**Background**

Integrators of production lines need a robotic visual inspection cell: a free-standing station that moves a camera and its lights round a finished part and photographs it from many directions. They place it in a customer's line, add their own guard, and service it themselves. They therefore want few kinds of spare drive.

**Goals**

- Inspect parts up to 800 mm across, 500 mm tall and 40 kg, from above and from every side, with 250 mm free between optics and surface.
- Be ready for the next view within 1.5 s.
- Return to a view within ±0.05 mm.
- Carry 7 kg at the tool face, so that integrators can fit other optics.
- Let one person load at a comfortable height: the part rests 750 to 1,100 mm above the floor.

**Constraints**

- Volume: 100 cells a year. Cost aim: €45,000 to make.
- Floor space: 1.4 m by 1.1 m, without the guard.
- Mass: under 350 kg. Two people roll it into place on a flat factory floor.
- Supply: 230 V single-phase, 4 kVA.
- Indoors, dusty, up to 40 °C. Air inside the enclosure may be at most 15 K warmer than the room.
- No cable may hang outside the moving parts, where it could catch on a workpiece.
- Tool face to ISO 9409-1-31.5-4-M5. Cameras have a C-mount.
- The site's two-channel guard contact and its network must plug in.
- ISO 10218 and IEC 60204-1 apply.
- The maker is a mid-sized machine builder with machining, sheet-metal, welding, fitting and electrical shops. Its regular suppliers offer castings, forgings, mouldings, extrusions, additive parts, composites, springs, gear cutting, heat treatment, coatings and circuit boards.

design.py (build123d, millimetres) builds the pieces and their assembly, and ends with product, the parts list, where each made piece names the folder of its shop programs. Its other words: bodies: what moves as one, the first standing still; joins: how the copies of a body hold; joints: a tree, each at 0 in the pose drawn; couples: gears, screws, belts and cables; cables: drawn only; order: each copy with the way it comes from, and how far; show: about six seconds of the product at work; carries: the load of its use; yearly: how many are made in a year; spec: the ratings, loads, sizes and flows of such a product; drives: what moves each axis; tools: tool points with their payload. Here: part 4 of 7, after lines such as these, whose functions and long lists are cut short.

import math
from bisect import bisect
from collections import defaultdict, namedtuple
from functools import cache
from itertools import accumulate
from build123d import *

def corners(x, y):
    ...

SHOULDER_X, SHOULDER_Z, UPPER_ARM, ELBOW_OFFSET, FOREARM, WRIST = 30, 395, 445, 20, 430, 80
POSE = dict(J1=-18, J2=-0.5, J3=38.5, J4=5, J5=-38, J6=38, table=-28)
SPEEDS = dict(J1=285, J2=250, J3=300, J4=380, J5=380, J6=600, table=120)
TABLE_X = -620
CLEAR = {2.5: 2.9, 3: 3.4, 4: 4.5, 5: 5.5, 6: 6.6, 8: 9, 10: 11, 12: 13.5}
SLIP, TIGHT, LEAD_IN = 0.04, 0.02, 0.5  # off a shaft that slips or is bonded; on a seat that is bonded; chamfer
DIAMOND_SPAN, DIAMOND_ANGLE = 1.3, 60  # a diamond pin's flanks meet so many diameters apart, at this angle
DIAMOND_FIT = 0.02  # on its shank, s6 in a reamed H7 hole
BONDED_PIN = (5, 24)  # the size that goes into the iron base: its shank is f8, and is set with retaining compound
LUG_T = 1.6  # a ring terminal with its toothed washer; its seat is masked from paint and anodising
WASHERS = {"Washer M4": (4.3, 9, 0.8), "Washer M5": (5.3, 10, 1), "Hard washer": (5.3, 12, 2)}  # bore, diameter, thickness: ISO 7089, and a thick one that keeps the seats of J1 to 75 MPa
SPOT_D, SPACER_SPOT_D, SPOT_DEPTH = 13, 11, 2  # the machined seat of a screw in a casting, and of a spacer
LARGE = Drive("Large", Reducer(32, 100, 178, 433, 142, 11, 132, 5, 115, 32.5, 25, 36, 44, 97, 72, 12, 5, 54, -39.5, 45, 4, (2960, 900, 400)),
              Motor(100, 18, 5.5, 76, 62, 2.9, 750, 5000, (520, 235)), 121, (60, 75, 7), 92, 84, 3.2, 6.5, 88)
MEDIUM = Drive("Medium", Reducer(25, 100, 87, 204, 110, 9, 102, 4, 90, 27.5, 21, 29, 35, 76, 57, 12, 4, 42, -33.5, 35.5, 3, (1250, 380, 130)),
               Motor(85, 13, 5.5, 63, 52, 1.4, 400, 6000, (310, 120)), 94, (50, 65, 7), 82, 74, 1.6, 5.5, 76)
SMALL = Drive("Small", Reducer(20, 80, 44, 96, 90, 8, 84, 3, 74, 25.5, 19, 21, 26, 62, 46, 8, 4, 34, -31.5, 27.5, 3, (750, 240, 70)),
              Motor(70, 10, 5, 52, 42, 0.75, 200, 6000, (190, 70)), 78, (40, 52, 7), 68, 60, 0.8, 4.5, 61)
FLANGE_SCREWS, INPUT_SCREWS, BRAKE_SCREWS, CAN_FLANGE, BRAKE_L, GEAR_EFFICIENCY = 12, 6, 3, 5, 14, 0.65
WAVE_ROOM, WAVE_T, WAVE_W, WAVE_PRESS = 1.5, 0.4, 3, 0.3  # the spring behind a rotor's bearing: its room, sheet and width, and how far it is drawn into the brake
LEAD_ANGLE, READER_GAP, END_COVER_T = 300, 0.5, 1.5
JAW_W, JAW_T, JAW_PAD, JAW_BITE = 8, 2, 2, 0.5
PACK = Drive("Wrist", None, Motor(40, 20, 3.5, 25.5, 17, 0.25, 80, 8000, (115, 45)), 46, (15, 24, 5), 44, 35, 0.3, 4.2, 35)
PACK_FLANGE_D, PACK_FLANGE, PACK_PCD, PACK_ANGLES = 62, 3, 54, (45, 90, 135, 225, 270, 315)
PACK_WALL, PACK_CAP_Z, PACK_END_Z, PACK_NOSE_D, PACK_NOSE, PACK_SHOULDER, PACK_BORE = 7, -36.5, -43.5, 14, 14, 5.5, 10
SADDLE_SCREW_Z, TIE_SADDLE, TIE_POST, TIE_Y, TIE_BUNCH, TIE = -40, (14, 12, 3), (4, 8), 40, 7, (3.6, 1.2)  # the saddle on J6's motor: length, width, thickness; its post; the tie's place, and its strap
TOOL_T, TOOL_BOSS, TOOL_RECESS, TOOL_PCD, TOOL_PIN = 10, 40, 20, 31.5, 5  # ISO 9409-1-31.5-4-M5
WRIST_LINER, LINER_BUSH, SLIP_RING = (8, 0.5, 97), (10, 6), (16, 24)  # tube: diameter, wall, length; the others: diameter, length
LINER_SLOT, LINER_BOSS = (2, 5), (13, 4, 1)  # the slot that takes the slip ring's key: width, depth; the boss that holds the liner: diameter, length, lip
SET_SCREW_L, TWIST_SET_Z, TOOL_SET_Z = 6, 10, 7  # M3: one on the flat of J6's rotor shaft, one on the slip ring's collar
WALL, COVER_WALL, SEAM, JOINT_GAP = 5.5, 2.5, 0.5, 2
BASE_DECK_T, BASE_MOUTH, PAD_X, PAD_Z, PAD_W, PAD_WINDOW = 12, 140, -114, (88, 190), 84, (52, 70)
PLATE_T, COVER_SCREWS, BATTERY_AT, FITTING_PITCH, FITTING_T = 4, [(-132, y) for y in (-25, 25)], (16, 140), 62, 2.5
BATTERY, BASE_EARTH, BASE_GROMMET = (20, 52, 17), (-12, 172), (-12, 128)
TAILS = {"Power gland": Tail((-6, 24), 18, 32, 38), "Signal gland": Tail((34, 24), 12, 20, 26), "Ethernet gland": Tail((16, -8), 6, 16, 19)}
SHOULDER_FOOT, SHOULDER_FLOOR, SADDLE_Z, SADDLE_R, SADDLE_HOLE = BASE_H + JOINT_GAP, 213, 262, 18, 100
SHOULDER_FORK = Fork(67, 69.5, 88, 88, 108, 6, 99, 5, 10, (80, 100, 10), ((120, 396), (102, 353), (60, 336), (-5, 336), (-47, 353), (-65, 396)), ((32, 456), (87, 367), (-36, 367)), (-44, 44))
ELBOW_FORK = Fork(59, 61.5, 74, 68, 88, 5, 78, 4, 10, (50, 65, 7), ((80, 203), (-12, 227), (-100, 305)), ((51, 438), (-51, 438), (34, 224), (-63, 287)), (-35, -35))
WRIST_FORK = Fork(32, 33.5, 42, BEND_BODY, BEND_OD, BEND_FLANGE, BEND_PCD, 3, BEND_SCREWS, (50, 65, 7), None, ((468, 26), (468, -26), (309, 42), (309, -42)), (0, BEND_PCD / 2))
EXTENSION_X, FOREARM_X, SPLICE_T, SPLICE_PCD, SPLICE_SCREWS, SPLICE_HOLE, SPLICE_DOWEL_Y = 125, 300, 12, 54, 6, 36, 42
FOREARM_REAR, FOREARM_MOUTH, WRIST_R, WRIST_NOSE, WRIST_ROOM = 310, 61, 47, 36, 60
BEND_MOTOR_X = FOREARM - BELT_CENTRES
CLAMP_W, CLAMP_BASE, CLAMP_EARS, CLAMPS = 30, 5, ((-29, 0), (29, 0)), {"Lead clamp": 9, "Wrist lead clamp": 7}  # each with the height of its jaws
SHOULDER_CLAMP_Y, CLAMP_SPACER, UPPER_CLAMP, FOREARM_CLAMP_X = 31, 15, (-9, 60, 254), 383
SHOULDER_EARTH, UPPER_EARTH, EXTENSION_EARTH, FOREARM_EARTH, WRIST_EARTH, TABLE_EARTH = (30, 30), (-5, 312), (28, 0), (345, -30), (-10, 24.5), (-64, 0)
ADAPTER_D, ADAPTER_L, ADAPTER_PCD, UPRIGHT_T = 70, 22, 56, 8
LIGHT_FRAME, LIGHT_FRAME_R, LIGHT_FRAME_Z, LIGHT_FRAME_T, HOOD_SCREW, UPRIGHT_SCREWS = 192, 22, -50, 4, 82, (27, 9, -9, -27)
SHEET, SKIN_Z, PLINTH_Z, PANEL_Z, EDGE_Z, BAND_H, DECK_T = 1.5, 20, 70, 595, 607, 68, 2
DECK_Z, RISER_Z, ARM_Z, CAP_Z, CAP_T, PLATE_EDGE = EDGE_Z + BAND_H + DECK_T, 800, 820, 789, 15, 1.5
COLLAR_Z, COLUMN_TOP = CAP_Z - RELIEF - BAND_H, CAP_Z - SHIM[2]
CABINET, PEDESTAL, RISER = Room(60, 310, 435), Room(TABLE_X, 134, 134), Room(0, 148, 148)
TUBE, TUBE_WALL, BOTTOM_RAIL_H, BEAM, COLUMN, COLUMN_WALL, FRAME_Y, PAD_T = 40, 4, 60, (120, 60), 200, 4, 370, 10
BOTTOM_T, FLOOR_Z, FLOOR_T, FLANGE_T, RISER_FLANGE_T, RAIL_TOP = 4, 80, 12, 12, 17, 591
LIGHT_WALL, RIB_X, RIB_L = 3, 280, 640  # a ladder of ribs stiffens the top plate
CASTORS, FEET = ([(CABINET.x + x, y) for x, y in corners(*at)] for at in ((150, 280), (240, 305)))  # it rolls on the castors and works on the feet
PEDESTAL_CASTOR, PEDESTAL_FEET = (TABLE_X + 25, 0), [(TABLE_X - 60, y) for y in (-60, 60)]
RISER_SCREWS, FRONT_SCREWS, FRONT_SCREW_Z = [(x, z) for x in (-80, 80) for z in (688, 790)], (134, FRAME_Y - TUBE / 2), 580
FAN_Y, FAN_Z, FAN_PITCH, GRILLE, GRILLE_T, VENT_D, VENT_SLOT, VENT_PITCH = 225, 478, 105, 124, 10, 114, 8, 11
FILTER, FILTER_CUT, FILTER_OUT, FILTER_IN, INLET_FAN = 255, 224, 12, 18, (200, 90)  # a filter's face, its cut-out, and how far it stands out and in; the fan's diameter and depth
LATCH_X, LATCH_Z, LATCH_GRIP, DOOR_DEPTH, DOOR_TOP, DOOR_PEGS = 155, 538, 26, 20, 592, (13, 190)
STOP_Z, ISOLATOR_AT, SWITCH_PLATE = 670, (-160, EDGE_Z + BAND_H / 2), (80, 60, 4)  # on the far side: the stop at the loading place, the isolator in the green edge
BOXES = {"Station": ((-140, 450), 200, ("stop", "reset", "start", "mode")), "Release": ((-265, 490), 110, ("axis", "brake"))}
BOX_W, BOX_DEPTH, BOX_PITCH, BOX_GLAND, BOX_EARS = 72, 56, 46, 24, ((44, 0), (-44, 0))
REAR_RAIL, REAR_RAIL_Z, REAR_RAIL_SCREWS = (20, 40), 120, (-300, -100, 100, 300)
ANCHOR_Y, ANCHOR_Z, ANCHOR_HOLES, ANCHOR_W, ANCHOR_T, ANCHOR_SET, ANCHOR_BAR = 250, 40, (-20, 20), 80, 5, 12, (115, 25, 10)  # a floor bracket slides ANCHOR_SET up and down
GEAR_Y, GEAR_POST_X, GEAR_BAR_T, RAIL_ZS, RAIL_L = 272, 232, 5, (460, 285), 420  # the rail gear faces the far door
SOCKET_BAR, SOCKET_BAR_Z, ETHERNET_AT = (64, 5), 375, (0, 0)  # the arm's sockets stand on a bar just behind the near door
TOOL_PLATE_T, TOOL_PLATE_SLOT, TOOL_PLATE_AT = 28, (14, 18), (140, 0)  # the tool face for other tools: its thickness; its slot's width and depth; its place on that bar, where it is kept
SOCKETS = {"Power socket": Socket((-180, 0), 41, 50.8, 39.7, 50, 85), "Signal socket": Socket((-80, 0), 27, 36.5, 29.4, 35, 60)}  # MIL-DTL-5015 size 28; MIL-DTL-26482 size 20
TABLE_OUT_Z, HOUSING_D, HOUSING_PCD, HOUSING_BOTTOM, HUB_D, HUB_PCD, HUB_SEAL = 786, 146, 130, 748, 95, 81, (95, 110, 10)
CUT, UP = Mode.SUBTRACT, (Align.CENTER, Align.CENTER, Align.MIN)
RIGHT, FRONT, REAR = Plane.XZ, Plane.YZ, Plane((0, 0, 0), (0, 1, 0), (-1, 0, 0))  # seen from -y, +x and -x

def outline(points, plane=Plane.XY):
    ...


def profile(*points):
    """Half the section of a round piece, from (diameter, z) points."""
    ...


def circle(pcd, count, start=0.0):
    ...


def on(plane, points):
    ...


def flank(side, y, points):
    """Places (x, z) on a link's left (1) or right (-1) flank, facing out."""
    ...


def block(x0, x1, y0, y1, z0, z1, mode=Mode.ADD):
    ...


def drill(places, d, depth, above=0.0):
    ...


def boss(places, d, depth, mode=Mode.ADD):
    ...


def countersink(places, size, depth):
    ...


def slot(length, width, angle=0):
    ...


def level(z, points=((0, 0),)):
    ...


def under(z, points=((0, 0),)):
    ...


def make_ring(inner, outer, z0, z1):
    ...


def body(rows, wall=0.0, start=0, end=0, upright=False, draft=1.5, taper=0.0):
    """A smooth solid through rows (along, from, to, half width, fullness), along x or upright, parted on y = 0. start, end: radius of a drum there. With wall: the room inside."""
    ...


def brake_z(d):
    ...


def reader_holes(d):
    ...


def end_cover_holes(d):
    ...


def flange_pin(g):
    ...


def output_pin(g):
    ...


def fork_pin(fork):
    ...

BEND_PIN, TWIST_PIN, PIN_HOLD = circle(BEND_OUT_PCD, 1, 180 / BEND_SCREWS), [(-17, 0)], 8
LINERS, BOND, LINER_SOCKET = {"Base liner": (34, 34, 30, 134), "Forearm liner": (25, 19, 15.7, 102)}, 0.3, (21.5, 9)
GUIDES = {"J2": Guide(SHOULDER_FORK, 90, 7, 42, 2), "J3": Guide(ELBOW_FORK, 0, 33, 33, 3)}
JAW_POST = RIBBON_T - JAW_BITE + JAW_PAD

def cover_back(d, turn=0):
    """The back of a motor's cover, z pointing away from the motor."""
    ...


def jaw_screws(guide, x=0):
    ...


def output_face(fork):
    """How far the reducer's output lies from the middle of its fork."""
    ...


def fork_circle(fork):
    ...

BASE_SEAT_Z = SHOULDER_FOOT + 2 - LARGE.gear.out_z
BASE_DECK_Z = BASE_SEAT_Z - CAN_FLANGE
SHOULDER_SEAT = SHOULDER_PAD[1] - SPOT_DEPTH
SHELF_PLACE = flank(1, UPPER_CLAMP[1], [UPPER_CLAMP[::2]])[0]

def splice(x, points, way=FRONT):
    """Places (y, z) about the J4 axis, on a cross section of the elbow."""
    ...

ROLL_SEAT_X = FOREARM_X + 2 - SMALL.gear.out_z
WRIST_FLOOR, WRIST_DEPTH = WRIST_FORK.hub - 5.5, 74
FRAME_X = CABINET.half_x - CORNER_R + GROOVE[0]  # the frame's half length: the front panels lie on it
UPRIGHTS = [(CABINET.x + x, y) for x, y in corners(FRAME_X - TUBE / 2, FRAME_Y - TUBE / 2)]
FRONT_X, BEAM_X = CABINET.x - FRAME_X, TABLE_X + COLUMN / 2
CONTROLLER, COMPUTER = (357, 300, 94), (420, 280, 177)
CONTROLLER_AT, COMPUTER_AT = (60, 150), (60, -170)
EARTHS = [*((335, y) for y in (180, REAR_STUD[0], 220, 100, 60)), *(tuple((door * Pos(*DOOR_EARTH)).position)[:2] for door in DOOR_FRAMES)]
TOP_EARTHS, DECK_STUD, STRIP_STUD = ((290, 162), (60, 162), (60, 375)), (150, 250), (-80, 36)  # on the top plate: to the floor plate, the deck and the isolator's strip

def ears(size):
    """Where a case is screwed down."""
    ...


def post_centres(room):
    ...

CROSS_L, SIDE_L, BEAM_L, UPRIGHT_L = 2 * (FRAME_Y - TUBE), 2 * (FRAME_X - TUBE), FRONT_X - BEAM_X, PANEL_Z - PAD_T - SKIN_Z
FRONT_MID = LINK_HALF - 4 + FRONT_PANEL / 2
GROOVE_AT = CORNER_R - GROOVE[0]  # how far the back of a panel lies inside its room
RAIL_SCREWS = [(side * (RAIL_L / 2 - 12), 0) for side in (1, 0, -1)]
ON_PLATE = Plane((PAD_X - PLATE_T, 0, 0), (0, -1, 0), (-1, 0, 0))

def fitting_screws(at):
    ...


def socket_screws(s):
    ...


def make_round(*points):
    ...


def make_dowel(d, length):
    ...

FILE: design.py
def make_diamond_pin(d, length):
    """A round shank to press or bond in, and a head that slides on two lands, on its y axis."""
    tip = DIAMOND_SPAN * d / 2
    waist = tip * math.tan(math.radians(DIAMOND_ANGLE / 2))
    with BuildSketch() as head:
        Polygon((waist, 0), (0, tip), (-waist, 0), (0, -tip), align=None)
        Circle((d - TIGHT) / 2, mode=Mode.INTERSECT)
    with BuildPart() as pin:
        add(make_dowel(d - TIGHT if (d, length) == BONDED_PIN else d + DIAMOND_FIT, length))
        with BuildSketch(Plane.XY.offset(length)):
            Circle(d)
            add(head.sketch, mode=CUT)
        extrude(amount=-max(PIN_HOLD, length / 2), mode=CUT)
    return pin.part


def make_nut(d, flats, height):
    with BuildPart() as nut:
        with BuildSketch():
            RegularPolygon(flats / 2, 6, major_radius=False)
            Circle(d / 2, mode=CUT)
        extrude(amount=height)
    return nut.part


def make_washer(name):
    bore, d, thickness = WASHERS[name]
    return make_ring(bore, d, 0, thickness)


def make_saddle_plug():
    return make_round((0, 1.5), (SADDLE_HOLE + 2, 1.5), (SADDLE_HOLE + 2, 0), (SADDLE_HOLE + 0.8, 0), (SADDLE_HOLE + 0.8, -WALL), (SADDLE_HOLE + 2, -WALL - 0.6), (SADDLE_HOLE - 1, -WALL - 2.5),
                      (SADDLE_HOLE - 6, -WALL - 2.5), (SADDLE_HOLE - 6, -1), (0, -1))


def make_hub_seal():
    bore, od, width = HUB_SEAL
    return make_round((od + 0.3, 0), (od + 0.3, width), (bore + 3, width), (bore - 1, width - 5), (bore + 3, width - 7), (bore + 5, width - 2), (od - 3, width - 2), (od - 3, 0))


def make_grommet():
    return make_round((5, -1.5), (8.5, -1.5), (10, -0.3), (9, 0), (9, LIGHT_FRAME_T), (12, LIGHT_FRAME_T), (12, LIGHT_FRAME_T + 1.5), (5, LIGHT_FRAME_T + 1.5))


def make_air_port():
    return make_round((0, -3), (5, -3), (5, 0), (8, 0), (8, 5), (7, 5), (7, 7), (4, 7), (4, 2), (0, 2))


def make_home_sensor():
    return make_round((0, 0), (11, 0), (12, -0.5), (12, -64), (8, -64), (8, -70), (0, -70))


def make_fitting(width, height, depth):
    """A case with a flange for two screws."""
    with BuildPart() as fitting:
        with BuildSketch():
            RectangleRounded(width, FITTING_PITCH + 8, 3)
        extrude(amount=FITTING_T)
        with BuildSketch():
            RectangleRounded(width, height, 3)
        extrude(amount=depth)
        drill(level(FITTING_T, fitting_screws((0, 0))), CLEAR[3], FITTING_T)
    return fitting.part


SOCKET_BACK, ETHERNET_PLUG = 24, 55


def make_socket(s):
    """A flanged socket on z = 0 with its plug locked on; the clamp at its back grips the leads."""
    with BuildPart() as socket:
        with BuildSketch():
            RectangleRounded(s.flange, s.flange, 3)
        extrude(amount=FITTING_T)
        revolve(profile((0, -SOCKET_BACK), (s.shell, -SOCKET_BACK), (s.shell, 8), (s.plug - 2, 8), (s.plug - 2, 26), (s.shell, 26), (s.shell, s.length - 15), (s.shell - 12, s.length), (0, s.length)), Axis.Z)
        drill(level(FITTING_T, corners(s.pitch / 2, s.pitch / 2)), CLEAR[3], FITTING_T)
    return socket.part


def make_ethernet_socket():
    return make_round((0, -SOCKET_BACK), (13, -SOCKET_BACK), (13, -10), (16, -10), (16, 0), (20, 0), (20, 4), (15, 4), (15, ETHERNET_PLUG - 12), (9, ETHERNET_PLUG), (0, ETHERNET_PLUG))


def make_guard_socket():
    return make_round((0, -10), (16, -10), (16, 0), (20, 0), (20, 4), (15, 4), (15, 13), (11, 13), (11, 6), (8, 6), (8, 12), (0, 12))


def make_pendant_plug():
    """It closes the pendant's stop contacts while no pendant is plugged in."""
    return make_round((15, 4), (19, 4), (19, 18), (15, 30), (0, 30), (0, 13.5), (15, 13.5))


# The keyed plugs in the arm, each mated with its socket: length, width, height, grams, contacts.
PLUG_SIZES = {"Large motor plug": (36, 19, 13, 9, "6 poles, pitch 5.7, 600 V 20 A"), "Medium motor plug": (30, 14, 10, 5, "6 poles, pitch 4.2, 600 V 9 A"), "Small motor plug": (24, 10, 8, 3, "6 poles, pitch 3, 600 V 5 A"),
              "Encoder plug": (18, 8, 6, 1, "6 poles, pitch 2, 30 V 1 A"), "Head plug": (24, 12, 8, 4, "screened, 8 poles for gigabit Ethernet and 2 for 24 V 3 A")}


def make_plug(name):
    """It lies along x in its clip, whose foot is on z = 0."""
    length, width, height, *_ = PLUG_SIZES[name]
    with BuildPart() as plug:
        block(-length / 2, 0, -width / 2, width / 2, 0, height)
        block(0, length / 2, 0.6 - width / 2, width / 2 - 0.6, 0.6, height - 0.8)
        block(0, length / 5, -width / 6, width / 6, 1, height)  # latch
    return plug.part


def make_lead_clamp(name):
    """The leads run along y."""
    ear = CLAMP_EARS[1][0] + 4.5
    with BuildPart() as clamp:
        block(-ear, ear, -4, 4, 0, CLAMP_BASE)
        block(-CLAMP_W / 2 - 5, CLAMP_W / 2 + 5, -4, 4, 0, CLAMP_BASE + CLAMPS[name] + 2.5)
        block(-CLAMP_W / 2, CLAMP_W / 2, -4, 4, CLAMP_BASE, CLAMP_BASE + CLAMPS[name], CUT)
        drill(level(CLAMP_BASE, CLAMP_EARS), CLEAR[4], CLAMP_BASE)
    return clamp.part


GROMMET_BORES = {"Harness grommet": 13, "Liner grommet": 12}  # each is split, and squeezes its bundle as it is pressed home


def make_harness_grommet():
    bore, deep = GROMMET_BORES["Harness grommet"], SPLICE_T + SPOT_DEPTH
    return make_round((bore + 11, 2), (SPLICE_HOLE + 5, 2), (SPLICE_HOLE + 5, 0), (SPLICE_HOLE + 1.5, 0), (SPLICE_HOLE + 1.5, 2 - deep), (SPLICE_HOLE - 2, -deep), (bore, -deep), (bore, -6))


def make_liner_grommet():
    bore, (d, deep) = GROMMET_BORES["Liner grommet"], LINER_SOCKET
    return make_round((d - 1, 2.5), (d + 4, 2.5), (d + 4, 1.5), (d + 1, 1.5), (d + 1, 1.5 - deep), (d - 1, -deep), (bore, -deep), (bore, -3))


def make_cable_tie():
    """Drawn tight round the saddle's post and the leads beside it."""
    (width, thickness), (deep, wide) = TIE, TIE_POST
    with BuildPart() as tie:
        with BuildSketch(), Locations((deep / 2 + 0.5, 0)):
            RectangleRounded(TIE_BUNCH + deep + 2 * thickness, wide + 2 * thickness, 1 + thickness)
            RectangleRounded(TIE_BUNCH + deep, wide, 1, mode=CUT)
        extrude(amount=width / 2, both=True)
        back = TIE_BUNCH / 2 + 0.5 + deep
        block(back, back + 4.6, -3, 3, -3, 3)  # head
    return tie.part


def make_slip_ring():
    """Its collar fills the tool flange's recess, behind z = 0."""
    d, length = SLIP_RING
    return make_round((7, -6), (TOOL_RECESS - SLIP, -6), (TOOL_RECESS - SLIP, 0), (d, 0), (d, length), (0, length), (0, 12), (7, 12))


def make_slip_ring_shaft():
    d, wall, _ = WRIST_LINER
    with BuildPart() as shaft:
        boss(level(11.9), d - 2 * wall - 0.2, 26)
        block(0.2 - d / 2, d / 2 - 0.2, 0.1 - LINER_SLOT[0] / 2, LINER_SLOT[0] / 2 - 0.1, -11, -6.5)  # key
    return shaft.part


def make_set_screw():
    """ISO 4026 M3."""
    with BuildPart() as screw:
        revolve(profile((0, 0), (3, 0), (3, 0.35 - SET_SCREW_L), (2.3, -SET_SCREW_L), (0, -SET_SCREW_L)), Axis.Z)
        with BuildSketch():
            RegularPolygon(0.75, 6, major_radius=False)
        extrude(amount=-2, mode=CUT)
    return screw.part


CASTOR_WHEEL, CASTOR_TRAIL, CASTOR_STEM = (60, 24), 14, 15


def make_castor_fork():
    d, width = CASTOR_WHEEL
    with BuildPart() as fork:
        revolve(profile((0, FLOOR_Z + CASTOR_STEM), (12, FLOOR_Z + CASTOR_STEM), (12, FLOOR_Z), (28, FLOOR_Z), (28, FLOOR_Z - 5), (50, FLOOR_Z - 6), (50, d + 4), (0, d + 4)), Axis.Z)
        for side in (1, -1):
            extrude(outline([(-18, d + 5), (18, d + 5), (CASTOR_TRAIL + 10, d / 2 - 9), (CASTOR_TRAIL - 10, d / 2 - 9)], Plane.XZ.offset(side * (width / 2 + 1))), 3, dir=(0, -side, 0))
        boss(flank(1, width / 2 + 7, [(CASTOR_TRAIL, d / 2)]), 8, width + 14)
    return fork.part


def make_castor_wheel():
    d, width = CASTOR_WHEEL
    return make_round((8.1, -width / 2), (d - 6, -width / 2), (d, 3 - width / 2), (d, width / 2 - 3), (d - 6, width / 2), (8.1, width / 2))


FOOT_TOP = 110


def make_levelling_foot():
    """A spanner takes it from the side, under the skins, or on its top from inside the cabinet."""
    with BuildPart() as foot:
        revolve(profile((0, 0), (50, 0), (50, 4), (24, 8), (12, 8), (12, FOOT_TOP), (0, FOOT_TOP)), Axis.Z)
        for z, flats, height in ((8, 17, 7), (FOOT_TOP, 8, 8)):
            with BuildSketch(Plane.XY.offset(z)):
                RegularPolygon(flats / 2, 6, major_radius=False)
            extrude(amount=height)
    return foot.part


def make_stud(collar, height, d, length):
    """A collar on z = 0, and a thread that points down."""
    return make_round((0, height), (collar - 0.4 * height, height), (collar, 0.6 * height), (collar, 0), (d, 0), (d, -length), (0, -length))


FAN, FAN_T, FAN_FLANGE, FAN_BORE, FAN_HUB = 120, 25, 4, 115.6, 42
FAN_SCREWS = corners(FAN_PITCH / 2, FAN_PITCH / 2)


def make_fan_frame():
    """The air leaves at z = 0."""
    with BuildPart() as frame:
        with BuildSketch(Plane.XY, Plane.XY.offset(FAN_T - FAN_FLANGE)):
            RectangleRounded(FAN, FAN, 6)
        extrude(amount=FAN_FLANGE)
        boss(level(FAN_T), FAN - 0.4, FAN_T)
        boss(level(FAN_T, FAN_SCREWS), 9, FAN_T)
        drill(level(FAN_T), FAN_BORE, FAN_T)
        boss(level(FAN_T), FAN_HUB, 3.4)
        with Locations(*[Pos(0, 0, FAN_T - 1.7) * Rot(0, 0, a) for a in (0, 90)]):
            Box(FAN_BORE + 2, 4.4, 3.4)
        for d in (58, 76, 94):  # finger guard
            add(make_ring(d, d + 4, FAN_T - 2, FAN_T))
        drill(level(FAN_T, FAN_SCREWS), 4.3, FAN_T)
    return frame.part


def make_fan_rotor():
    with BuildPart() as rotor:
        boss(level(FAN_T - 3.8), FAN_HUB, FAN_T - 4.3)
        with Locations(*[Rot(0, 0, 360 * k / 7) * Pos(36, 0, 11) * Rot(40, 0, 0) for k in range(7)]):
            Box(38, 26, 1.2)
    return rotor.part


GRILLE_FRAME_T, CATCH_W, BARB = 3, 24, 0.5


def make_grille_frame():
    """It stays screwed to the panel; the grille's catches take hold under its edges."""
    with BuildPart() as frame:
        with BuildSketch():
            RectangleRounded(FAN, FAN, 7)
            Circle(VENT_D / 2, mode=CUT)
        extrude(amount=GRILLE_FRAME_T)
        with PolarLocations(FAN / 2, 4):
            Box(2, CATCH_W + 1, GRILLE_FRAME_T / 2, align=UP, mode=CUT)
        countersink(level(GRILLE_FRAME_T, FAN_SCREWS), 4, GRILLE_FRAME_T)
    return frame.part


def make_grille():
    """It is pulled off by hand, to change the mat."""
    with BuildPart() as guard:
        with BuildSketch():
            RectangleRounded(GRILLE, GRILLE, 9)
        extrude(amount=GRILLE_T)
        chamfer(guard.edges().group_by(Axis.Z)[-1], 1.5)
        with BuildSketch():
            RectangleRounded(GRILLE - 12, GRILLE - 12, 28)
        extrude(amount=GRILLE_T, mode=CUT)
        with BuildSketch():
            RectangleRounded(FAN + 0.4, FAN + 0.4, 7)
        extrude(amount=GRILLE_T - 2, mode=CUT)
        with BuildSketch(Plane.XY.offset(GRILLE_T - 2)):
            for k in range(5):
                SlotArc(Rot(0, 0, 72 * k) * Edge.make_three_point_arc((4, 0), (36, 18), (46, 62)), 3)
            Circle(10)
            RectangleRounded(GRILLE - 8, GRILLE - 8, 30, mode=Mode.INTERSECT)
        extrude(amount=2)
        with PolarLocations(FAN / 2 - BARB, 4):
            Box((GRILLE - FAN) / 2 + BARB + 1, CATCH_W, GRILLE_FRAME_T / 2, align=(Align.MIN, Align.CENTER, Align.MIN))
    return guard.part


def make_filter_mat():
    with BuildPart() as mat:
        with BuildSketch(Plane.XY.offset(GRILLE_FRAME_T)):
            RectangleRounded(FAN, FAN, 7)
        extrude(amount=GRILLE_T - 2 - GRILLE_FRAME_T)
    return mat.part


FILTER_WAY, LOUVRE_Z = FILTER_CUT - 5, 2


def make_filter_case(fan):
    """It snaps into its cut-out, whose outside is z = 0."""
    (d, depth), wall_ = INLET_FAN, FILTER_CUT / 2 - 0.3
    with BuildPart() as case:
        Box(FILTER, FILTER, LOUVRE_Z, align=UP)
        block(-wall_, wall_, -wall_, wall_, -FILTER_IN, 0)
        with Locations((0, 0, -SHEET - 1.5)), PolarLocations(FILTER_CUT / 2, 4):
            Box(2 * BARB, 2 * CATCH_W, 3)
        with Locations((0, 0, 2 - FILTER_IN)):
            Box(FILTER_WAY, FILTER_WAY, 40, align=UP, mode=CUT)
        if fan:
            boss(level(-FILTER_IN), d, depth - FILTER_IN)
        drill(level(0), d - 4, depth)
        end = -depth if fan else -FILTER_IN
        for ring in range(50, d - 10, 20):  # finger guard
            add(make_ring(ring, ring + 4, end, end + 2))
        with Locations(*[Pos(0, 0, end) * Rot(0, 0, a) for a in (45, 135)]):
            Box(d - 2, 6, 2, align=UP)
        boss(level(end + 2), 36, 2)
    return case.part


def make_inlet_rotor():
    d, depth = INLET_FAN
    with BuildPart() as rotor:
        boss(under(2.4 - depth), 70, 50)
        with Locations(*[Rot(0, 0, 72 * k) * Pos(d / 4 + 10, 0, 30 - depth) * Rot(35, 0, 0) for k in range(5)]):
            Box(66, 56, 2)
    return rotor.part


def make_louvre():
    """It unclips from outside, to change the mat."""
    with BuildPart() as louvre:
        with Locations((0, 0, LOUVRE_Z)):
            Box(FILTER, FILTER, FILTER_OUT - LOUVRE_Z, align=UP)
            chamfer(louvre.edges().group_by(Axis.Z)[-1], 4)
            Box(FILTER_WAY, FILTER_WAY, FILTER_OUT, align=UP, mode=CUT)
        with Locations(*[Pos(0, 12 * k, (FILTER_OUT + LOUVRE_Z) / 2) * Rot(30, 0, 0) for k in range(-8, 9)]):
            Box(FILTER_WAY + 2, 1.5, 10)
    return louvre.part


def make_louvre_mat():
    with BuildPart() as mat:
        block(-FILTER_WAY / 2, FILTER_WAY / 2, -FILTER_WAY / 2, FILTER_WAY / 2, 2 - FILTER_IN, LOUVRE_Z)
    return mat.part


def make_barrel(d, length, collar, height, bore):
    """The threaded body of a unit that sits in one panel hole; the panel's front is z = 0."""
    return make_round((bore, -length), (d, -length), (d, 0), (collar, 0), (collar, height - 1), (collar - 2, height), (bore, height))


GLAND_THREAD, GLAND_H = 10, 28


def make_gland(name):
    return make_barrel(TAILS[name].thread, GLAND_THREAD, TAILS[name].flats, GLAND_H, TAILS[name].d)


def make_gland_nut(name):
    return make_nut(TAILS[name].thread, TAILS[name].flats, 5)


def make_network_socket():
    with BuildPart() as socket:
        add(make_barrel(22, 30, 29, 4, 0))
        block(-6, 6, -4.5, 4.5, -10, 4, CUT)
    return socket.part


def make_latch_knob():
    with BuildPart() as knob:
        revolve(profile((0, -LATCH_GRIP), (11.9, -LATCH_GRIP), (11.9, 4.1), (26, 4.1), (26, 8), (22, 10), (0, 10)), Axis.Z)
        block(-4, 4, -4, 4, -LATCH_GRIP - 2.9, -LATCH_GRIP)
        extrude(Pos(0, 0, 9) * slot(25, 6, 90), 11)
        drill(under(-LATCH_GRIP - 2.9), 5, 10)
    return knob.part


def make_latch_cam():
    with BuildPart() as cam:
        with BuildSketch(Plane.XY.offset(-LATCH_GRIP)):
            with Locations((0, 13)):
                SlotOverall(46, 19, rotation=90)
            Rectangle(8.1, 8.1, mode=CUT)
        extrude(amount=-3)
    return cam.part


def make_stop_head():
    return make_round((0, 1), (17.9, 1), (17.9, 20), (38, 20), (40, 22), (40, 30), (34, 36), (20, 39), (0, 39))


def make_button_head():
    return make_round((0, 1), (17.9, 1), (17.9, 12), (0, 12.5))


def make_key_head():
    with BuildPart() as head:
        add(make_button_head())
        extrude(Pos(0, 0, 11) * slot(17, 3, 90), 20)
    return head.part


def control_places(name):
    controls = BOXES[name][2]
    return {control: Pos(0, BOX_PITCH * ((len(controls) - 1) / 2 - k), BOX_DEPTH) for k, control in enumerate(controls)}


def make_control_box(name):
    """On its back, with a collar round each control, and its cable gland below."""
    height, collars = BOXES[name][1], [place * Pos(0, 0, 11) for place in control_places(name).values()]
    with BuildPart() as box:
        with BuildSketch():
            RectangleRounded(BOX_W, height, 6)
        extrude(amount=BOX_DEPTH)
        extrude(slot(BOX_W + 32, 24), 3)
        boss(collars, 29.5, 11)
        drill(collars, 18.2, 24)
        boss(flank(-1, height / 2 + BOX_GLAND, [(0, BOX_DEPTH / 2)]), 22, BOX_GLAND)
        drill(level(3, BOX_EARS), CLEAR[4], 3)
    return box.part


def make_isolator_knob():
    with BuildPart() as knob:
        revolve(profile((0, -10), (11.9, -10), (11.9, 6.2), (44, 6.2), (44, 14), (0, 14)), Axis.Z)
        extrude(Pos(0, 0, 13) * slot(52, 12, 90), 18)
    return knob.part


def make_contact_block(width, height, depth):
    """It clips on the end of a barrel, and takes the wires."""
    with BuildPart() as contacts:
        block(-width / 2, width / 2, -height / 2, height / 2, -depth, -13)
        fillet(contacts.edges().filter_by(Axis.Z), 2)
    return contacts.part


def make_case(size):
    """A 19 inch unit that lies on two rails."""
    x, y, z = size
    with BuildPart() as case:
        block(-x / 2, x / 2, -y / 2, y / 2, 8, z + 8)
        for _, v in ears(size)[1:3]:
            block(-x / 2 - 18, x / 2 + 18, v - 10, v + 10, 0, 8)
        for k in range(8):
            block(-x / 2 + 30 + 12 * k, -x / 2 + 36 + 12 * k, -y / 2, -y / 2 + 2, 25, z - 10, CUT)  # vents
        drill(level(8, ears(size)), CLEAR[5], 8)
    return case.part


def make_din_rail():
    """EN 60715, 35 x 7.5, along x."""
    half = [(13.5, 0), (13.5, 6.5), (17.5, 6.5), (17.5, 7.5), (12.5, 7.5), (12.5, 1)]
    with BuildPart() as rail:
        extrude(outline(half + [(-y, z) for y, z in half[::-1]], FRONT), RAIL_L / 2, both=True)
        drill(level(1, RAIL_SCREWS), CLEAR[5], 1)
    return rail.part


# On the rails: rail, place along it, width, height, depth, grams, what is bought.
GEAR = {
    "Terminals": (0, -178, 62, 60, 48, 180, "rail terminals 4 mm2 32 A, row of ten with two earth terminals"),
    "Main breaker": (0, -108, 72, 86, 74, 420, "residual-current breaker 230 V C20, 30 mA type B, 2 poles"),
    "Control breaker": (0, -52, 36, 86, 74, 240, "circuit breaker 230 V C6, 2 poles"),
    "Mains filter": (0, -4, 52, 110, 80, 650, "mains filter 250 V 20 A"),
    "First contactor": (0, 50, 45, 78, 92, 350, "contactor 25 A with mirror contact, coil 24 V"),
    "Second contactor": (0, 102, 45, 78, 92, 350, "contactor 25 A with mirror contact, coil 24 V"),
    "Safety relay": (0, 160, 23, 100, 118, 200, "safety relay 24 V, two channels, monitored reset, with contacts that open at once and after 0.5 s"),
    "Power supply": (1, -160, 65, 125, 118, 1200, "power supply 230 V to 24 V 20 A 480 W"),
    "Fuse block": (1, -85, 65, 70, 60, 170, "fuse terminals 24 V, row of eight: 4 A, 4 A, 2 A, 2 A, 2 A, 2 A, 2 A, 1 A"),
    "Network switch": (1, -30, 30, 115, 72, 250, "gigabit Ethernet switch 24 V, 5 ports"),
    "Release buffer": (1, 25, 44, 110, 100, 600, "back-up supply 24 V 1 A with its own 0.8 Ah battery, charger and fuse"),
    "Guard relay": (1, 76, 45, 100, 118, 280, "safety relay 24 V for guard, mode and enabling switches, two channels each, monitored reset, with contacts that open at once and after 0.5 s"),
    "Table driver": (1, 130, 45, 160, 135, 900, "servo driver 230 V 400 W, 2.8 A, 8.5 A peak, with 24 V logic supply, stop input, safe torque off, sensor input and brake output"),
}


def make_rail_unit(width, height, depth):
    with BuildPart() as unit:
        block(-width / 2, width / 2, -height / 2, height / 2, 4.5, 0.7 * depth)
        block(-width / 2, width / 2, -height / 4, height / 4, 4.5, depth)
        block(-width, width, -17.5, 17.5, 6.5, 7.5, CUT)  # its clip grips the rail's edges
        block(-width, width, -16.9, 16.9, 0, 6.5, CUT)
    return unit.part


# ---------------------------------------------------------------- assembly
PLACES, BODIES, JOINS, JOINTS, COUPLES, DRIVES = defaultdict(list), defaultdict(list, frame=[]), [], [], [], []
HERE, X, Y, Z = Pos(0, 0, 0), Vector(1, 0, 0), Vector(0, 1, 0), Vector(0, 0, 1)
# Every screw in the arm, the head and the table, and each castor and pedestal foot, goes in with medium thread lock.
# On the four that hold the ABS hood it is a dry nylon patch, never a liquid. Cap screws, the stop's shear screw among them, are of class 12.9, zinc-flake coated.
SCREW_KINDS = {"Cap screw": "ISO4762", "Button screw": "ISO7380", "Countersunk screw": "ISO10642", "Set screw": "ISO4026"}


def spot(frame, *point):
    return [round(v, 3) for v in (frame * Pos(*point)).position]


def heading(frame, way):
    return [round(v, 6) for v in (frame * Pos(way)).position - frame.position]


def join(kind, copies, others):
    """Pairs off two lists of copies; a list of one goes with each of the other."""
    JOINS.extend([copies[k % len(copies)], others[k % len(others)], kind] for k in range(max(len(copies), len(others))))


class Bench:
    """The steps that build one group. Places and ways are given in its frame; a piece comes down its own z unless a way is named."""

    def __init__(self, frame, body):
        self.frame, self.body, self.steps = frame, body, []

    def copy(self, name, place, body=None):
        PLACES[name].append(self.frame * place)
        BODIES[body or self.body].append(f"{name}-{len(PLACES[name])}")
        return BODIES[body or self.body][-1]

    def step(self, copies, place, way, travel, then=None):
        way = heading(self.frame, way) if way else heading(self.frame * place, Z)
        self.steps.append({"put": copies, **({"path": [[travel * v for v in way], heading(self.frame, then)]} if then else {"from": way, "travel": travel})})

    def put(self, name, places=(HERE,), way=None, travel=120, body=None, then=None):
        """then: a second move, for a piece that has to go round something."""
        copies = [self.copy(name, place, body) for place in places]
        for copy, place in zip(copies, places):
            self.step([copy], place, way, travel, then)
        return copies

    def unit(self, place, parts, way=None, travel=120):
        """The parts of one bought unit: (name, body) or (name, body, place on the unit)."""
        copies = [self.copy(name, place * (at[0] if at else HERE), body) for name, body, *at in parts]
        self.step(copies[:], place, way, travel)
        return copies

    def screws(self, size, length, places, kind="Cap screw", body=None, travel=0):
        return self.put(f"{kind} M{size}x{length}", places, travel=travel or length + 2, body=body)

    def bolt_down(self, size, length, washer, places):
        """Cap screws, each with its washer on."""
        self.put(washer, places, travel=length)
        self.screws(size, length, [place * Pos(0, 0, WASHERS[washer][2]) for place in places])

    def bench(self, place=HERE, body=None):
        return Bench(self.frame * place, body or self.body)

    def fit(self, name, group, way, travel):
        self.steps += [{"group": name, "steps": group.steps}, {"put": ["@" + name], "from": heading(self.frame, way), "travel": travel}]

    def joint(self, name, on, moves, place=HERE, way=Z, kind="hinge", **more):
        JOINTS.append({"name": name, "type": kind, "on": on, "moves": moves, "at": spot(self.frame * place, 0, 0, 0), "axis": heading(self.frame * place, way), **more})


def drive(axis, motor, rated, peak):
    DRIVES.append({"joint": axis, "by": motor, "rated": rated, "peak": peak, "speed": SPEEDS[axis], "brake": True})


def bearing(bench, name, place, outer, inner, way=None):
    return bench.unit(place, [(f"{name} outer ring", outer), (f"{name} inner ring", inner)], way, 60)


def dowel(bench, d, length, places, host, body=None):
    """A dowel that stands on its place, pressed into host."""
    join("press", bench.put(f"Dowel {d}x{length}", places, travel=length + 20, body=body), host)


def diamond_pin(bench, d, length, frame, places, host, body=None):
    """A pin beside a pilot on the frame's axis, pressed or bonded into host. Its lands stand across the radius: it clocks, and the pilot centres."""
    turned = [frame * p * Rot(0, 0, math.degrees(math.atan2((axis := p.inverse().position).Y, axis.X))) for p in places]
    join("glue" if (d, length) == BONDED_PIN else "press", bench.put(f"Diamond pin {d}x{length}", turned, travel=length + 20, body=body), host)


def link_earth(bench, place, size=4, length=8, travel=20):
    bench.put(f"Earth lug M{size}", [place], travel=travel)
    bench.screws(size, length, [place * Pos(0, 0, LUG_T)], travel=travel)


def lead_clamp(bench, name, place, length):
    bench.put(name, [place], travel=30)
    bench.screws(4, length, [place * p for p in level(CLAMP_BASE, CLAMP_EARS)])


BEND_PLACE, BEND_MOTOR_PLACE = flank(1, WRIST_FORK.seat, [(FOREARM, 0)])[0], flank(1, WRIST_FORK.seat + PACK_FLANGE, [(BEND_MOTOR_X, 0)])[0]
TWIST_PLACE = FRONT.offset(WRIST_NOSE + PACK_FLANGE).location
# Each drive: its link, its size, its place there, and its cover.
SEATS = {"J1": ("base", LARGE, Pos(0, 0, BASE_SEAT_Z), "J1"), "J2": ("upper arm", LARGE, flank(-1, output_face(SHOULDER_FORK) - LARGE.gear.out_z, [(0, 0)])[0], "J2"),
         "J3": ("elbow", MEDIUM, flank(-1, output_face(ELBOW_FORK) - MEDIUM.gear.out_z, [(0, 0)])[0], "J3"), "J4": ("elbow", SMALL, splice(ROLL_SEAT_X, [(0, 0)])[0], "Small"),
         "J5": ("forearm", PACK, BEND_MOTOR_PLACE, "Wrist"), "J6": ("wrist", PACK, TWIST_PLACE, "Wrist"), "table": ("frame", MEDIUM, Pos(TABLE_X, 0, TABLE_OUT_Z - MEDIUM.gear.out_z), "Medium")}
# The plugs, x pointing from the drive to the harness. Each lies between two grips, where nothing moves: J1's just inside the base's window, those of J2 to J4 one above the other
# under the right elbow cover, J5's on its motor behind the forearm's window, and the last ones under the right forearm cover.
BASE_PLUGS = {"J1 motor": ("Large motor plug", under(BASE_DECK_Z - BASE_DECK_T, [(-79, 0)])[0] * Rot(0, 0, -90))}
PLUG_BAY_X, PLUG_BAY = -5, {"J4 encoder": ("Encoder plug", 326, 21), "J3 encoder": ("Encoder plug", 336, 24.5), "J2 encoder": ("Encoder plug", 346, 28), "J4 motor": ("Small motor plug", 357, 32),
                            "J3 motor": ("Medium motor plug", 370.5, 37), "J2 motor": ("Large motor plug", 388.5, 43)}  # each with its height, and how far to each side its leads come up
UPPER_PLUGS = {lead: (name, flank(-1, ELBOW_FORK.gap + WALL, [(PLUG_BAY_X, z)])[0] * Rot(0, 0, 180)) for lead, (name, z, _) in PLUG_BAY.items()}
MOTOR_PLUGS = {"J5 motor": ("Small motor plug", Pos(14, 0) * cover_back(PACK, -90))}
FOREARM_PLUGS = {lead: (name, flank(-1, WRIST_FORK.seat, [(357, z)])[0] * Rot(0, 0, 180)) for lead, name, z in (("J6 motor", "Small motor plug", 12), ("J6 encoder", "Encoder plug", 2), ("head", "Head plug", -9))}
CLAMP_PLACES = {"shoulder": Pos(0, -SHOULDER_CLAMP_Y, SHOULDER_SEAT + CLAMP_SPACER), "upper arm": SHELF_PLACE, "forearm": flank(-1, WRIST_FORK.seat, [(FOREARM_CLAMP_X, 0)])[0] * Rot(0, 0, 90)}

EARTH_PLACES = {"base": on(ON_PLATE, [BASE_EARTH])[0], "shoulder": level(SHOULDER_SEAT, [SHOULDER_EARTH])[0], "upper arm": flank(-1, ELBOW_FORK.seat, [UPPER_EARTH])[0], "elbow": splice(EXTENSION_X + SPLICE_T, [EXTENSION_EARTH])[0],
                "forearm": flank(-1, WRIST_FORK.seat, [FOREARM_EARTH])[0], "wrist": flank(-1, -WRIST_FLOOR, [WRIST_EARTH])[0]}


def clip_plugs(bench, plugs, host):
    for name, place in plugs.values():
        join("glue", bench.put(name, [place], travel=40), host)


def lead_jaw(bench, axis, d, cover):
    """Its screws are tightened once the harness is threaded: J2's through the trunnion, J3's through two holes in the elbow's side."""
    guide = GUIDES[axis]
    place = cover_back(d, guide.angle) * Pos(guide.jaw, 0, JAW_POST)
    join("press", bench.put("Insert M3", [place * p for p in level(0, jaw_screws(guide))], travel=20), cover)  # knurled, and set hot
    jaw = bench.bench(place)
    bar = jaw.put(f"{axis} lead jaw")
    join("glue", jaw.put(f"{axis} lead pad", under(0), travel=10), bar)
    bench.fit(f"{axis} jaw", jaw, -Z, 20)
    bench.screws(3, 8, [place * p for p in level(JAW_T, jaw_screws(guide))], "Countersunk screw")


def brake_and_encoder(bench, axis, d, rotor, shaft):
    end = brake_z(d) - BRAKE_L
    _, disc = bench.unit(HERE, [(f"{d.name} brake", None), (f"{d.name} brake disc", rotor)], -Z, 30)
    bench.screws(3, 16, under(end + 3.5, circle(d.brake_pcd, BRAKE_SCREWS)))
    join("glue", [disc] + bench.put(f"{d.name} encoder ring", way=-Z, travel=20, body=rotor), shaft)  # the disc floats on a hub of its own, which is what is bonded
    bench.put(f"{d.name} encoder", way=-Z, travel=20)
    bench.screws(2.5, 6, under(end - 1.6, reader_holes(d)))
    cover = bench.put(f"{SEATS[axis][3]} motor cover", way=-Z, travel=20)
    bench.screws(2.5, 6, under(end - END_COVER_T, end_cover_holes(d)))
    if axis in GUIDES:
        lead_jaw(bench, axis, d, cover)
    if axis == "J5":
        clip_plugs(bench, MOTOR_PLUGS, cover)
    if axis == "J6":
        join("glue", bench.put("Wrist liner", level(end - END_COVER_T - LINER_BOSS[1]), Z, 110), cover)


def cartridge(axis, d, frame, fixed, moving):
    """Reducer, frameless motor, brake and encoder on one hollow axis."""
    g, rotor, bench = d.gear, f"{axis} rotor", Bench(frame, fixed)
    _, output, wave = bench.unit(HERE, [(f"{d.name} reducer", None), (f"{d.name} reducer output", moving, Rot(0, 0, POSE[axis])), (f"{d.name} wave generator", rotor)])
    shaft = bench.put(f"{d.name} rotor shaft", way=-Z, travel=20, body=rotor)
    bench.screws(g.in_screw, 10, under(g.in_z - 5, circle(g.in_pcd, INPUT_SCREWS)), body=rotor)
    magnets = bench.put(f"{d.name} rotor", way=-Z, travel=60, body=rotor)
    case = bench.bench()
    can = case.put(f"{d.name} motor can")
    stator = case.put(f"{d.name} stator", travel=70)
    bench.fit(f"{axis} stator", case, -Z, 100)
    # A sleeve on the inner ring presses the bearing up to its shoulder, while the wave generator's nose stands on the press's table.
    _, inner = bearing(bench, f"Bearing {d.bearing[0]}", Pos(0, 0, brake_z(d) + WAVE_ROOM), fixed, rotor, -Z)
    bench.put(f"{d.name} wave spring", way=-Z, travel=20)
    brake_and_encoder(bench, axis, d, rotor, shaft)
    join("glue", magnets + stator, shaft + can)
    join("press", [inner], shaft)
    bench.joint(rotor, fixed, rotor)
    COUPLES.append({"follows": rotor, "drive": axis, "ratio": -g.ratio, "between": [wave, output], "unit": True})
    drive(axis, stator + magnets, min(g.rated, round(d.motor.torque * g.ratio * GEAR_EFFICIENCY)), g.peak)
    return bench


def seat_cartridge(bench, axis, d, place, link, moving, length):
    """Sets a cartridge on its pin in link."""
    g = d.gear
    pin = 24 if d is LARGE else 20
    diamond_pin(bench, g.screw, pin, place, level(g.flange - pin, flange_pin(g)), link)
    group = cartridge(axis, d, bench.frame * place, bench.body, moving)
    bench.fit(f"{axis} drive", group, Vector(heading(place, Z)), 160)
    bench.screws(g.screw, length, [place * p for p in level(g.flange, circle(g.pcd, FLANGE_SCREWS, 15))])


def output_dowel(bench, g, face, carried):
    """It is pressed into the piece that the output carries, before that is fitted: no press force goes through the reducer's bearing."""
    diamond_pin(bench, g.out_screw, 2 * PIN_HOLD, face, under(PIN_HOLD, output_pin(g)), carried)


def motor_pack(axis, frame, fixed, ratio, limits):
    """A wrist motor with its brake and encoder. limits: what its reducer bears, rated and peak."""
    rotor, bench = f"{axis} rotor", Bench(frame, fixed)
    can = bench.put("Wrist motor can")
    stator = bench.put("Wrist stator", way=-Z, travel=50)
    spindle = bench.bench(body=rotor)
    shaft = spindle.put("Wrist rotor shaft")
    magnets = spindle.put("Wrist rotor", way=-Z, travel=60)
    _, front = bearing(spindle, "Bearing 15", Pos(0, 0, -1.5 - PACK.bearing[2]), fixed, rotor)
    _, rear = bearing(spindle, "Bearing 15", Pos(0, 0, PACK_END_Z + 1.5), fixed, rotor, -Z)
    bench.fit(f"{axis} spindle", spindle, -Z, 70)
    join("glue", bench.put("Wrist motor cap", way=-Z, travel=30), can)
    brake_and_encoder(bench, axis, PACK, rotor, shaft)
    join("glue", magnets + stator, shaft + can)
    join("press", [front, rear], shaft)
    bench.joint(rotor, fixed, rotor)
    torque = PACK.motor.torque * ratio * GEAR_EFFICIENCY
    drive(axis, stator + magnets, min(limits[0], round(torque, 1)), min(limits[1], round(3 * torque)))
    return bench, shaft


def hub(bench, axis, link, fork, d, carrier, length):
    """Fills the hub of a link: its cartridge from the right, its bearing from the left."""
    seat_cartridge(bench, axis, d, SEATS[axis][2], link, carrier, length)
    outer, _ = bearing(bench, f"Bearing {fork.bearing[0]}", flank(1, fork.hub - fork.bearing[2], [(0, 0)])[0], bench.body, carrier)
    join("glue", [outer] + bench.put(f"{axis} seal", [flank(side, fork.hub, [(0, 0)])[0] for side in (1, -1)], travel=20), link)


def close_fork(bench, name, link, fork, g, x, z, lengths):
    """Dowels, output flange, trunnion and covers."""
    right, left = flank(-1, fork.seat, [(x, z)])[0], flank(1, fork.seat, [(x, z)])[0]
    pinned = bench.bench()
    output_dowel(pinned, g, flank(-1, output_face(fork), [(x, z)])[0], pinned.put(f"{name} output flange", [right]))
    diamond_pin(bench, fork.screw, 16, right, level(fork.flange - 16, fork_pin(fork)), link)
    bench.fit(f"{name.lower()} output flange", pinned, -Y, 60)
    bench.put(f"{name} trunnion", [left], travel=60)
    for place, kind in ((right, "Cap screw"), (left, "Button screw")):  # smooth, low heads where the harness passes
        bench.screws(fork.screw, lengths[0], [place * p for p in level(fork.flange, fork_circle(fork))], kind)
    bench.screws(g.out_screw, lengths[1], [right * p for p in level(fork.flange, circle(g.out_pcd, g.out_n))])
    for side, hand in ((1, "Left"), (-1, "Right")):
        bench.put(f"{hand} {name.lower()} cover", way=side * Y, travel=50)
        bench.screws(3, 10, flank(side, fork.seat + 4, fork.screws))


BASE_FRAME = Pos(0, 0, ARM_Z) * Rot(0, 0, 180)
SHOULDER_FRAME = BASE_FRAME * Rot(0, 0, POSE["J1"])
UPPER_FRAME = SHOULDER_FRAME * Pos(SHOULDER_X, 0, SHOULDER_Z) * Rot(0, POSE["J2"], 0)
ELBOW_FRAME = UPPER_FRAME * Pos(0, 0, UPPER_ARM) * Rot(0, POSE["J3"], 0)
FOREARM_FRAME = ELBOW_FRAME * Pos(0, 0, ELBOW_OFFSET) * Rot(POSE["J4"], 0, 0)
WRIST_FRAME = FOREARM_FRAME * Pos(FOREARM, 0, 0) * Rot(0, POSE["J5"], 0)
HEAD_FRAME = WRIST_FRAME * Pos(WRIST, 0, 0) * Rot(POSE["J6"], 0, 0)
TABLE_FRAME = Pos(TABLE_X, 0, 0) * Rot(0, 0, POSE["table"])
CHAIN = {"J1": ("frame", "shoulder", SHOULDER_FRAME, Z), "J2": ("shoulder", "upper arm", UPPER_FRAME, Y), "J3": ("upper arm", "elbow", ELBOW_FRAME, Y), "J4": ("elbow", "forearm", FOREARM_FRAME, X),
         "J5": ("forearm", "wrist", WRIST_FRAME, Y), "J6": ("wrist", "head", HEAD_FRAME, X), "table": ("frame", "table", TABLE_FRAME * Pos(0, 0, TABLE_OUT_Z), Z)}


GEAR_FRAME = Pos(CABINET.x, GEAR_Y, 0) * Rot(0, 0, 180) * Rot(90, 0, 0)
SOCKET_FRAME = Pos(CABINET.x, TUBE / 2 - FRAME_Y, SOCKET_BAR_Z + SOCKET_BAR[1])


def cross_rail(turn, z, width=TUBE):
    """Where a rail lies between the rear uprights (turn 0) or the front ones (180), its holes facing out."""
    return Pos(CABINET.x, 0, z) * Rot(0, 0, turn) * Pos(FRAME_X - width / 2, CROSS_L / 2) * Rot(90, 0, 0)


def bottom_rail(cell, turn, sides):
    """A bottom cross rail, with a threaded bar behind each floor bracket."""
    group, inside = cell.bench(), Pos(CABINET.x, 0, ANCHOR_Z) * Rot(0, 0, turn)
    rail = group.put("Bottom cross rail", [cross_rail(turn, SKIN_Z + BOTTOM_RAIL_H / 2)])
    for side in sides:
        place = inside * Plane((FRAME_X - LIGHT_WALL, side * CROSS_L / 2, 0), -side * Y, -X).location
        join("weld", group.put("Anchor bar", [place], Vector(heading(place, -X)), 130), rail)
    cell.fit(f"{'front' if turn else 'rear'} bottom rail", group, Z, 600)
    return rail


def build_frame(cell):
    """The welded frame, on its castors and feet."""
    plate = cell.put("Bottom plate", level(SKIN_Z - BOTTOM_T))
    uprights = cell.put("Upright", [Pos(x, y, SKIN_Z) * Rot(0, 0, 180 * (x > CABINET.x)) for x, y in UPRIGHTS])
    pads = cell.put("Upright pad", level(PANEL_Z - PAD_T, UPRIGHTS))
    foot = cell.put("Column foot", level(SKIN_Z, [(TABLE_X, 0)]))
    join("weld", uprights + foot, plate)
    join("weld", pads, uprights)
    fronts = []
    for name, z in (("Bottom", SKIN_Z + BOTTOM_RAIL_H / 2), ("Top", RAIL_TOP - TUBE / 2)):
        cross = bottom_rail(cell, 0, (1, -1)) + bottom_rail(cell, 180, (-1,)) if name == "Bottom" else cell.put("Top cross rail", [cross_rail(turn, z) for turn in (0, 180)], Z, 600)
        sides = cell.put(f"{name} side rail", [Pos(FRONT_X + TUBE, y, z) * FRONT.location for _, y in UPRIGHTS[1:3]], Z, 600)
        join("weld", cross + cross[::-1] + [sides[k] for k in (0, 0, 1, 1)], uprights)
        fronts.append(cross[1])
        if name == "Bottom":
            join("weld", cell.put("Floor plate", level(FLOOR_Z), travel=560), cross + sides)
            join("weld", cell.put("Rear rail", [cross_rail(0, REAR_RAIL_Z, REAR_RAIL[0])], X), uprights[::3])
    join("weld", cell.put("Lower beam", [Pos(BEAM_X, 0, FLOOR_Z - BEAM[1] / 2) * FRONT.location], Z), foot + fronts[:1])
    column = [cell.put(name, level(z, [(TABLE_X, 0)]))[0] for name, z in (("Column plate", FLOOR_Z), ("Column", FLOOR_Z + FLOOR_T), ("Column flange", COLUMN_TOP - FLANGE_T))]
    join("weld", column, foot + column[:2])
    join("weld", cell.put("Upper beam", [Pos(BEAM_X, 0, RAIL_TOP - BEAM[1] / 2) * FRONT.location], Z, 280), [column[1], fronts[1]])
    rack = cell.put("Gear post", level(FLOOR_Z + FLOOR_T, [(CABINET.x + side * GEAR_POST_X, GEAR_Y - GEAR_BAR_T - TUBE / 2) for side in (1, -1)]), travel=560)
    bars = cell.put("Gear bar", [GEAR_FRAME * Pos(0, z, -GEAR_BAR_T) for z in RAIL_ZS])
    join("weld", rack + bars + bars, ["Floor plate-1"] * 2 + rack + rack[::-1])
    join("weld", cell.put("Socket bar", [SOCKET_FRAME * Pos(0, 0, -SOCKET_BAR[1])], -Y), uprights[2:])
    for k, place in enumerate(level(0, CASTORS + [PEDESTAL_CASTOR])):  # each also swivels on its stem
        wheel = flank(1, 0, [(CASTOR_TRAIL, CASTOR_WHEEL[0] / 2)])[0]
        cell.unit(place, [("Castor", None), ("Castor wheel", f"wheel {k + 1}", wheel)], -Z)
        cell.joint(f"wheel {k + 1}", "frame", f"wheel {k + 1}", place * wheel)
    cell.put("Levelling foot", level(0, FEET + PEDESTAL_FEET), -Z, 130)
    cell.put("Nut M12", level(FLOOR_Z + FLOOR_T, FEET), travel=30)


def build_electrics(cell):
    """Each case slides in at its own door; the rail gear clips on at the far one, and the arm's sockets go in at the near one."""
    floor = FLOOR_Z + FLOOR_T
    for name, size, at in (("Arm controller", CONTROLLER, CONTROLLER_AT), ("Vision computer", COMPUTER, COMPUTER_AT)):
        cell.put(name, level(floor, [at]), travel=5, then=math.copysign(500, at[1]) * Y)
        cell.screws(5, 16, level(floor + 8, [(at[0] + x, at[1] + y) for x, y in ears(size)]))
    cell.put("Earth lug", level(floor, EARTHS))
    cell.screws(6, 10, level(floor + LUG_T, EARTHS), travel=120)
    rails = cell.put("Mounting rail", [GEAR_FRAME * Pos(0, z) for z in RAIL_ZS])
    cell.screws(5, 6, [GEAR_FRAME * Pos(x, z, 1) for z in RAIL_ZS for x, _ in RAIL_SCREWS], "Button screw")
    for name, (rail, x, *_) in GEAR.items():
        join("snap", cell.put(name, [GEAR_FRAME * Pos(x, RAIL_ZS[rail])], travel=30), [rails[rail]])
    cell.put("Ethernet socket", [SOCKET_FRAME * Pos(ETHERNET_AT)], travel=40)
    cell.put("Ethernet socket nut", [SOCKET_FRAME * p for p in under(-SOCKET_BAR[1], [ETHERNET_AT])], travel=40)
    for name, s in SOCKETS.items():
        cell.put(name, [SOCKET_FRAME * Pos(s.at)], travel=40)
        cell.screws(3, 8, [SOCKET_FRAME * p for p in level(FITTING_T, socket_screws(s))], travel=s.length + 8)
    kept = SOCKET_FRAME * Pos(TOOL_PLATE_AT)
    spare = cell.bench(kept)
    dowel(spare, TOOL_PIN, 16, level(TOOL_PLATE_T - PIN_HOLD, circle(TOOL_PCD, 1)), spare.put("Tool plate"))
    cell.fit("tool plate", spare, Z, 40)
    cell.put("Countersunk screw M5x35", [kept * p for p in level(TOOL_PLATE_T - 6, circle(ADAPTER_PCD, 4, 45))], travel=60, then=-250 * Y)  # in over the plate's pin


def wall(room, turn, z, across=0):
    """Where a panel stands in the grooves: turn 0 faces -y, 90 faces +x."""
    return Pos(room.x, 0, 0) * Rot(0, 0, turn) * Pos(across, GROOVE_AT - (room.half_x if turn % 180 else room.half_y), z) * Rot(90, 0, 0)


def posts(room, z):
    return [Pos(x, y, z) * Rot(0, 0, 90 * k) for k, (x, y) in enumerate(post_centres(room))]


FAN_FRAMES = [Pos(FRONT_X - SHEET, side * FAN_Y, FAN_Z) * Rot(0, -90, 0) for side in (-1, 1)]
REAR_FRAME = wall(CABINET, 90, 0) * Pos(0, 0, SHEET)
STOP_FRAME, ISOLATOR_FRAME, STOP_DEPTH, ISOLATOR_DEPTH = wall(PEDESTAL, 180, STOP_Z) * Pos(0, 0, SHEET), wall(CABINET, 180, *ISOLATOR_AT[::-1]) * Pos(0, 0, SHEET), 24, 68
DECK_STUD_FRAME, STRIP_STUD_FRAME = under(DECK_Z - DECK_T, [DECK_STUD])[0], wall(CABINET, 180, EDGE_Z) * under(0, [STRIP_STUD])[0]


def build_front(cell):
    """Two panels beside the link: each has an outlet, and the near one a fan that draws the air off the computer."""
    for side, frame in zip((-1, 1), FAN_FRAMES):
        def place(z):
            return wall(CABINET, 270, z, -side * FRONT_MID) * (HERE if side < 0 else Pos(0, 0, SHEET) * Rot(0, 180, 0))
        join("glue", cell.put("Front plinth" if side < 0 else "Far plinth", [place(SKIN_Z)], Z, 600), ["Bottom cross rail-2"])  # on structural tape
        cell.put("Front panel", [place(PLINTH_Z)], Z, 600)
        cell.screws(4, 8, [Pos(FRONT_X - SHEET, side * y, FRONT_SCREW_Z) * Rot(0, -90, 0) for y in FRONT_SCREWS], "Button screw")
        rim = cell.put("Grille frame", [frame], travel=30)
        if side < 0:
            cell.unit(frame * under(-SHEET)[0], [("Fan", None), ("Fan rotor", "fan")], travel=30)
            cell.joint("fan", "frame", "fan", frame)
        cell.screws(4, 40 if side < 0 else 12, [frame * p for p in level(GRILLE_FRAME_T, FAN_SCREWS)], "Countersunk screw")
        cell.put("Lock nut M4", [frame * p for p in under(-SHEET - FAN_T * (side < 0), FAN_SCREWS)], travel=45, then=300 * Z)
        join("snap", cell.unit(frame, [("Grille", None), ("Filter mat", None)], travel=30)[:1], rim)


def switch(bench, name, place, knob, grip=SHEET, **motion):
    """A switch in a 22 mm hole; grip: what its nut clamps."""
    pair = bench.unit(place, [(name, None), (f"{name} {knob}", name.lower())], travel=30)
    bench.put(f"{name} nut", [place * under(-grip)[0]], travel=30)
    bench.put(f"{name} contacts", [place], Vector(heading(place, -Z)), 20, then=100 * Z)
    bench.joint(name.lower(), "frame", name.lower(), place, -Z, holds_by=pair, **motion)
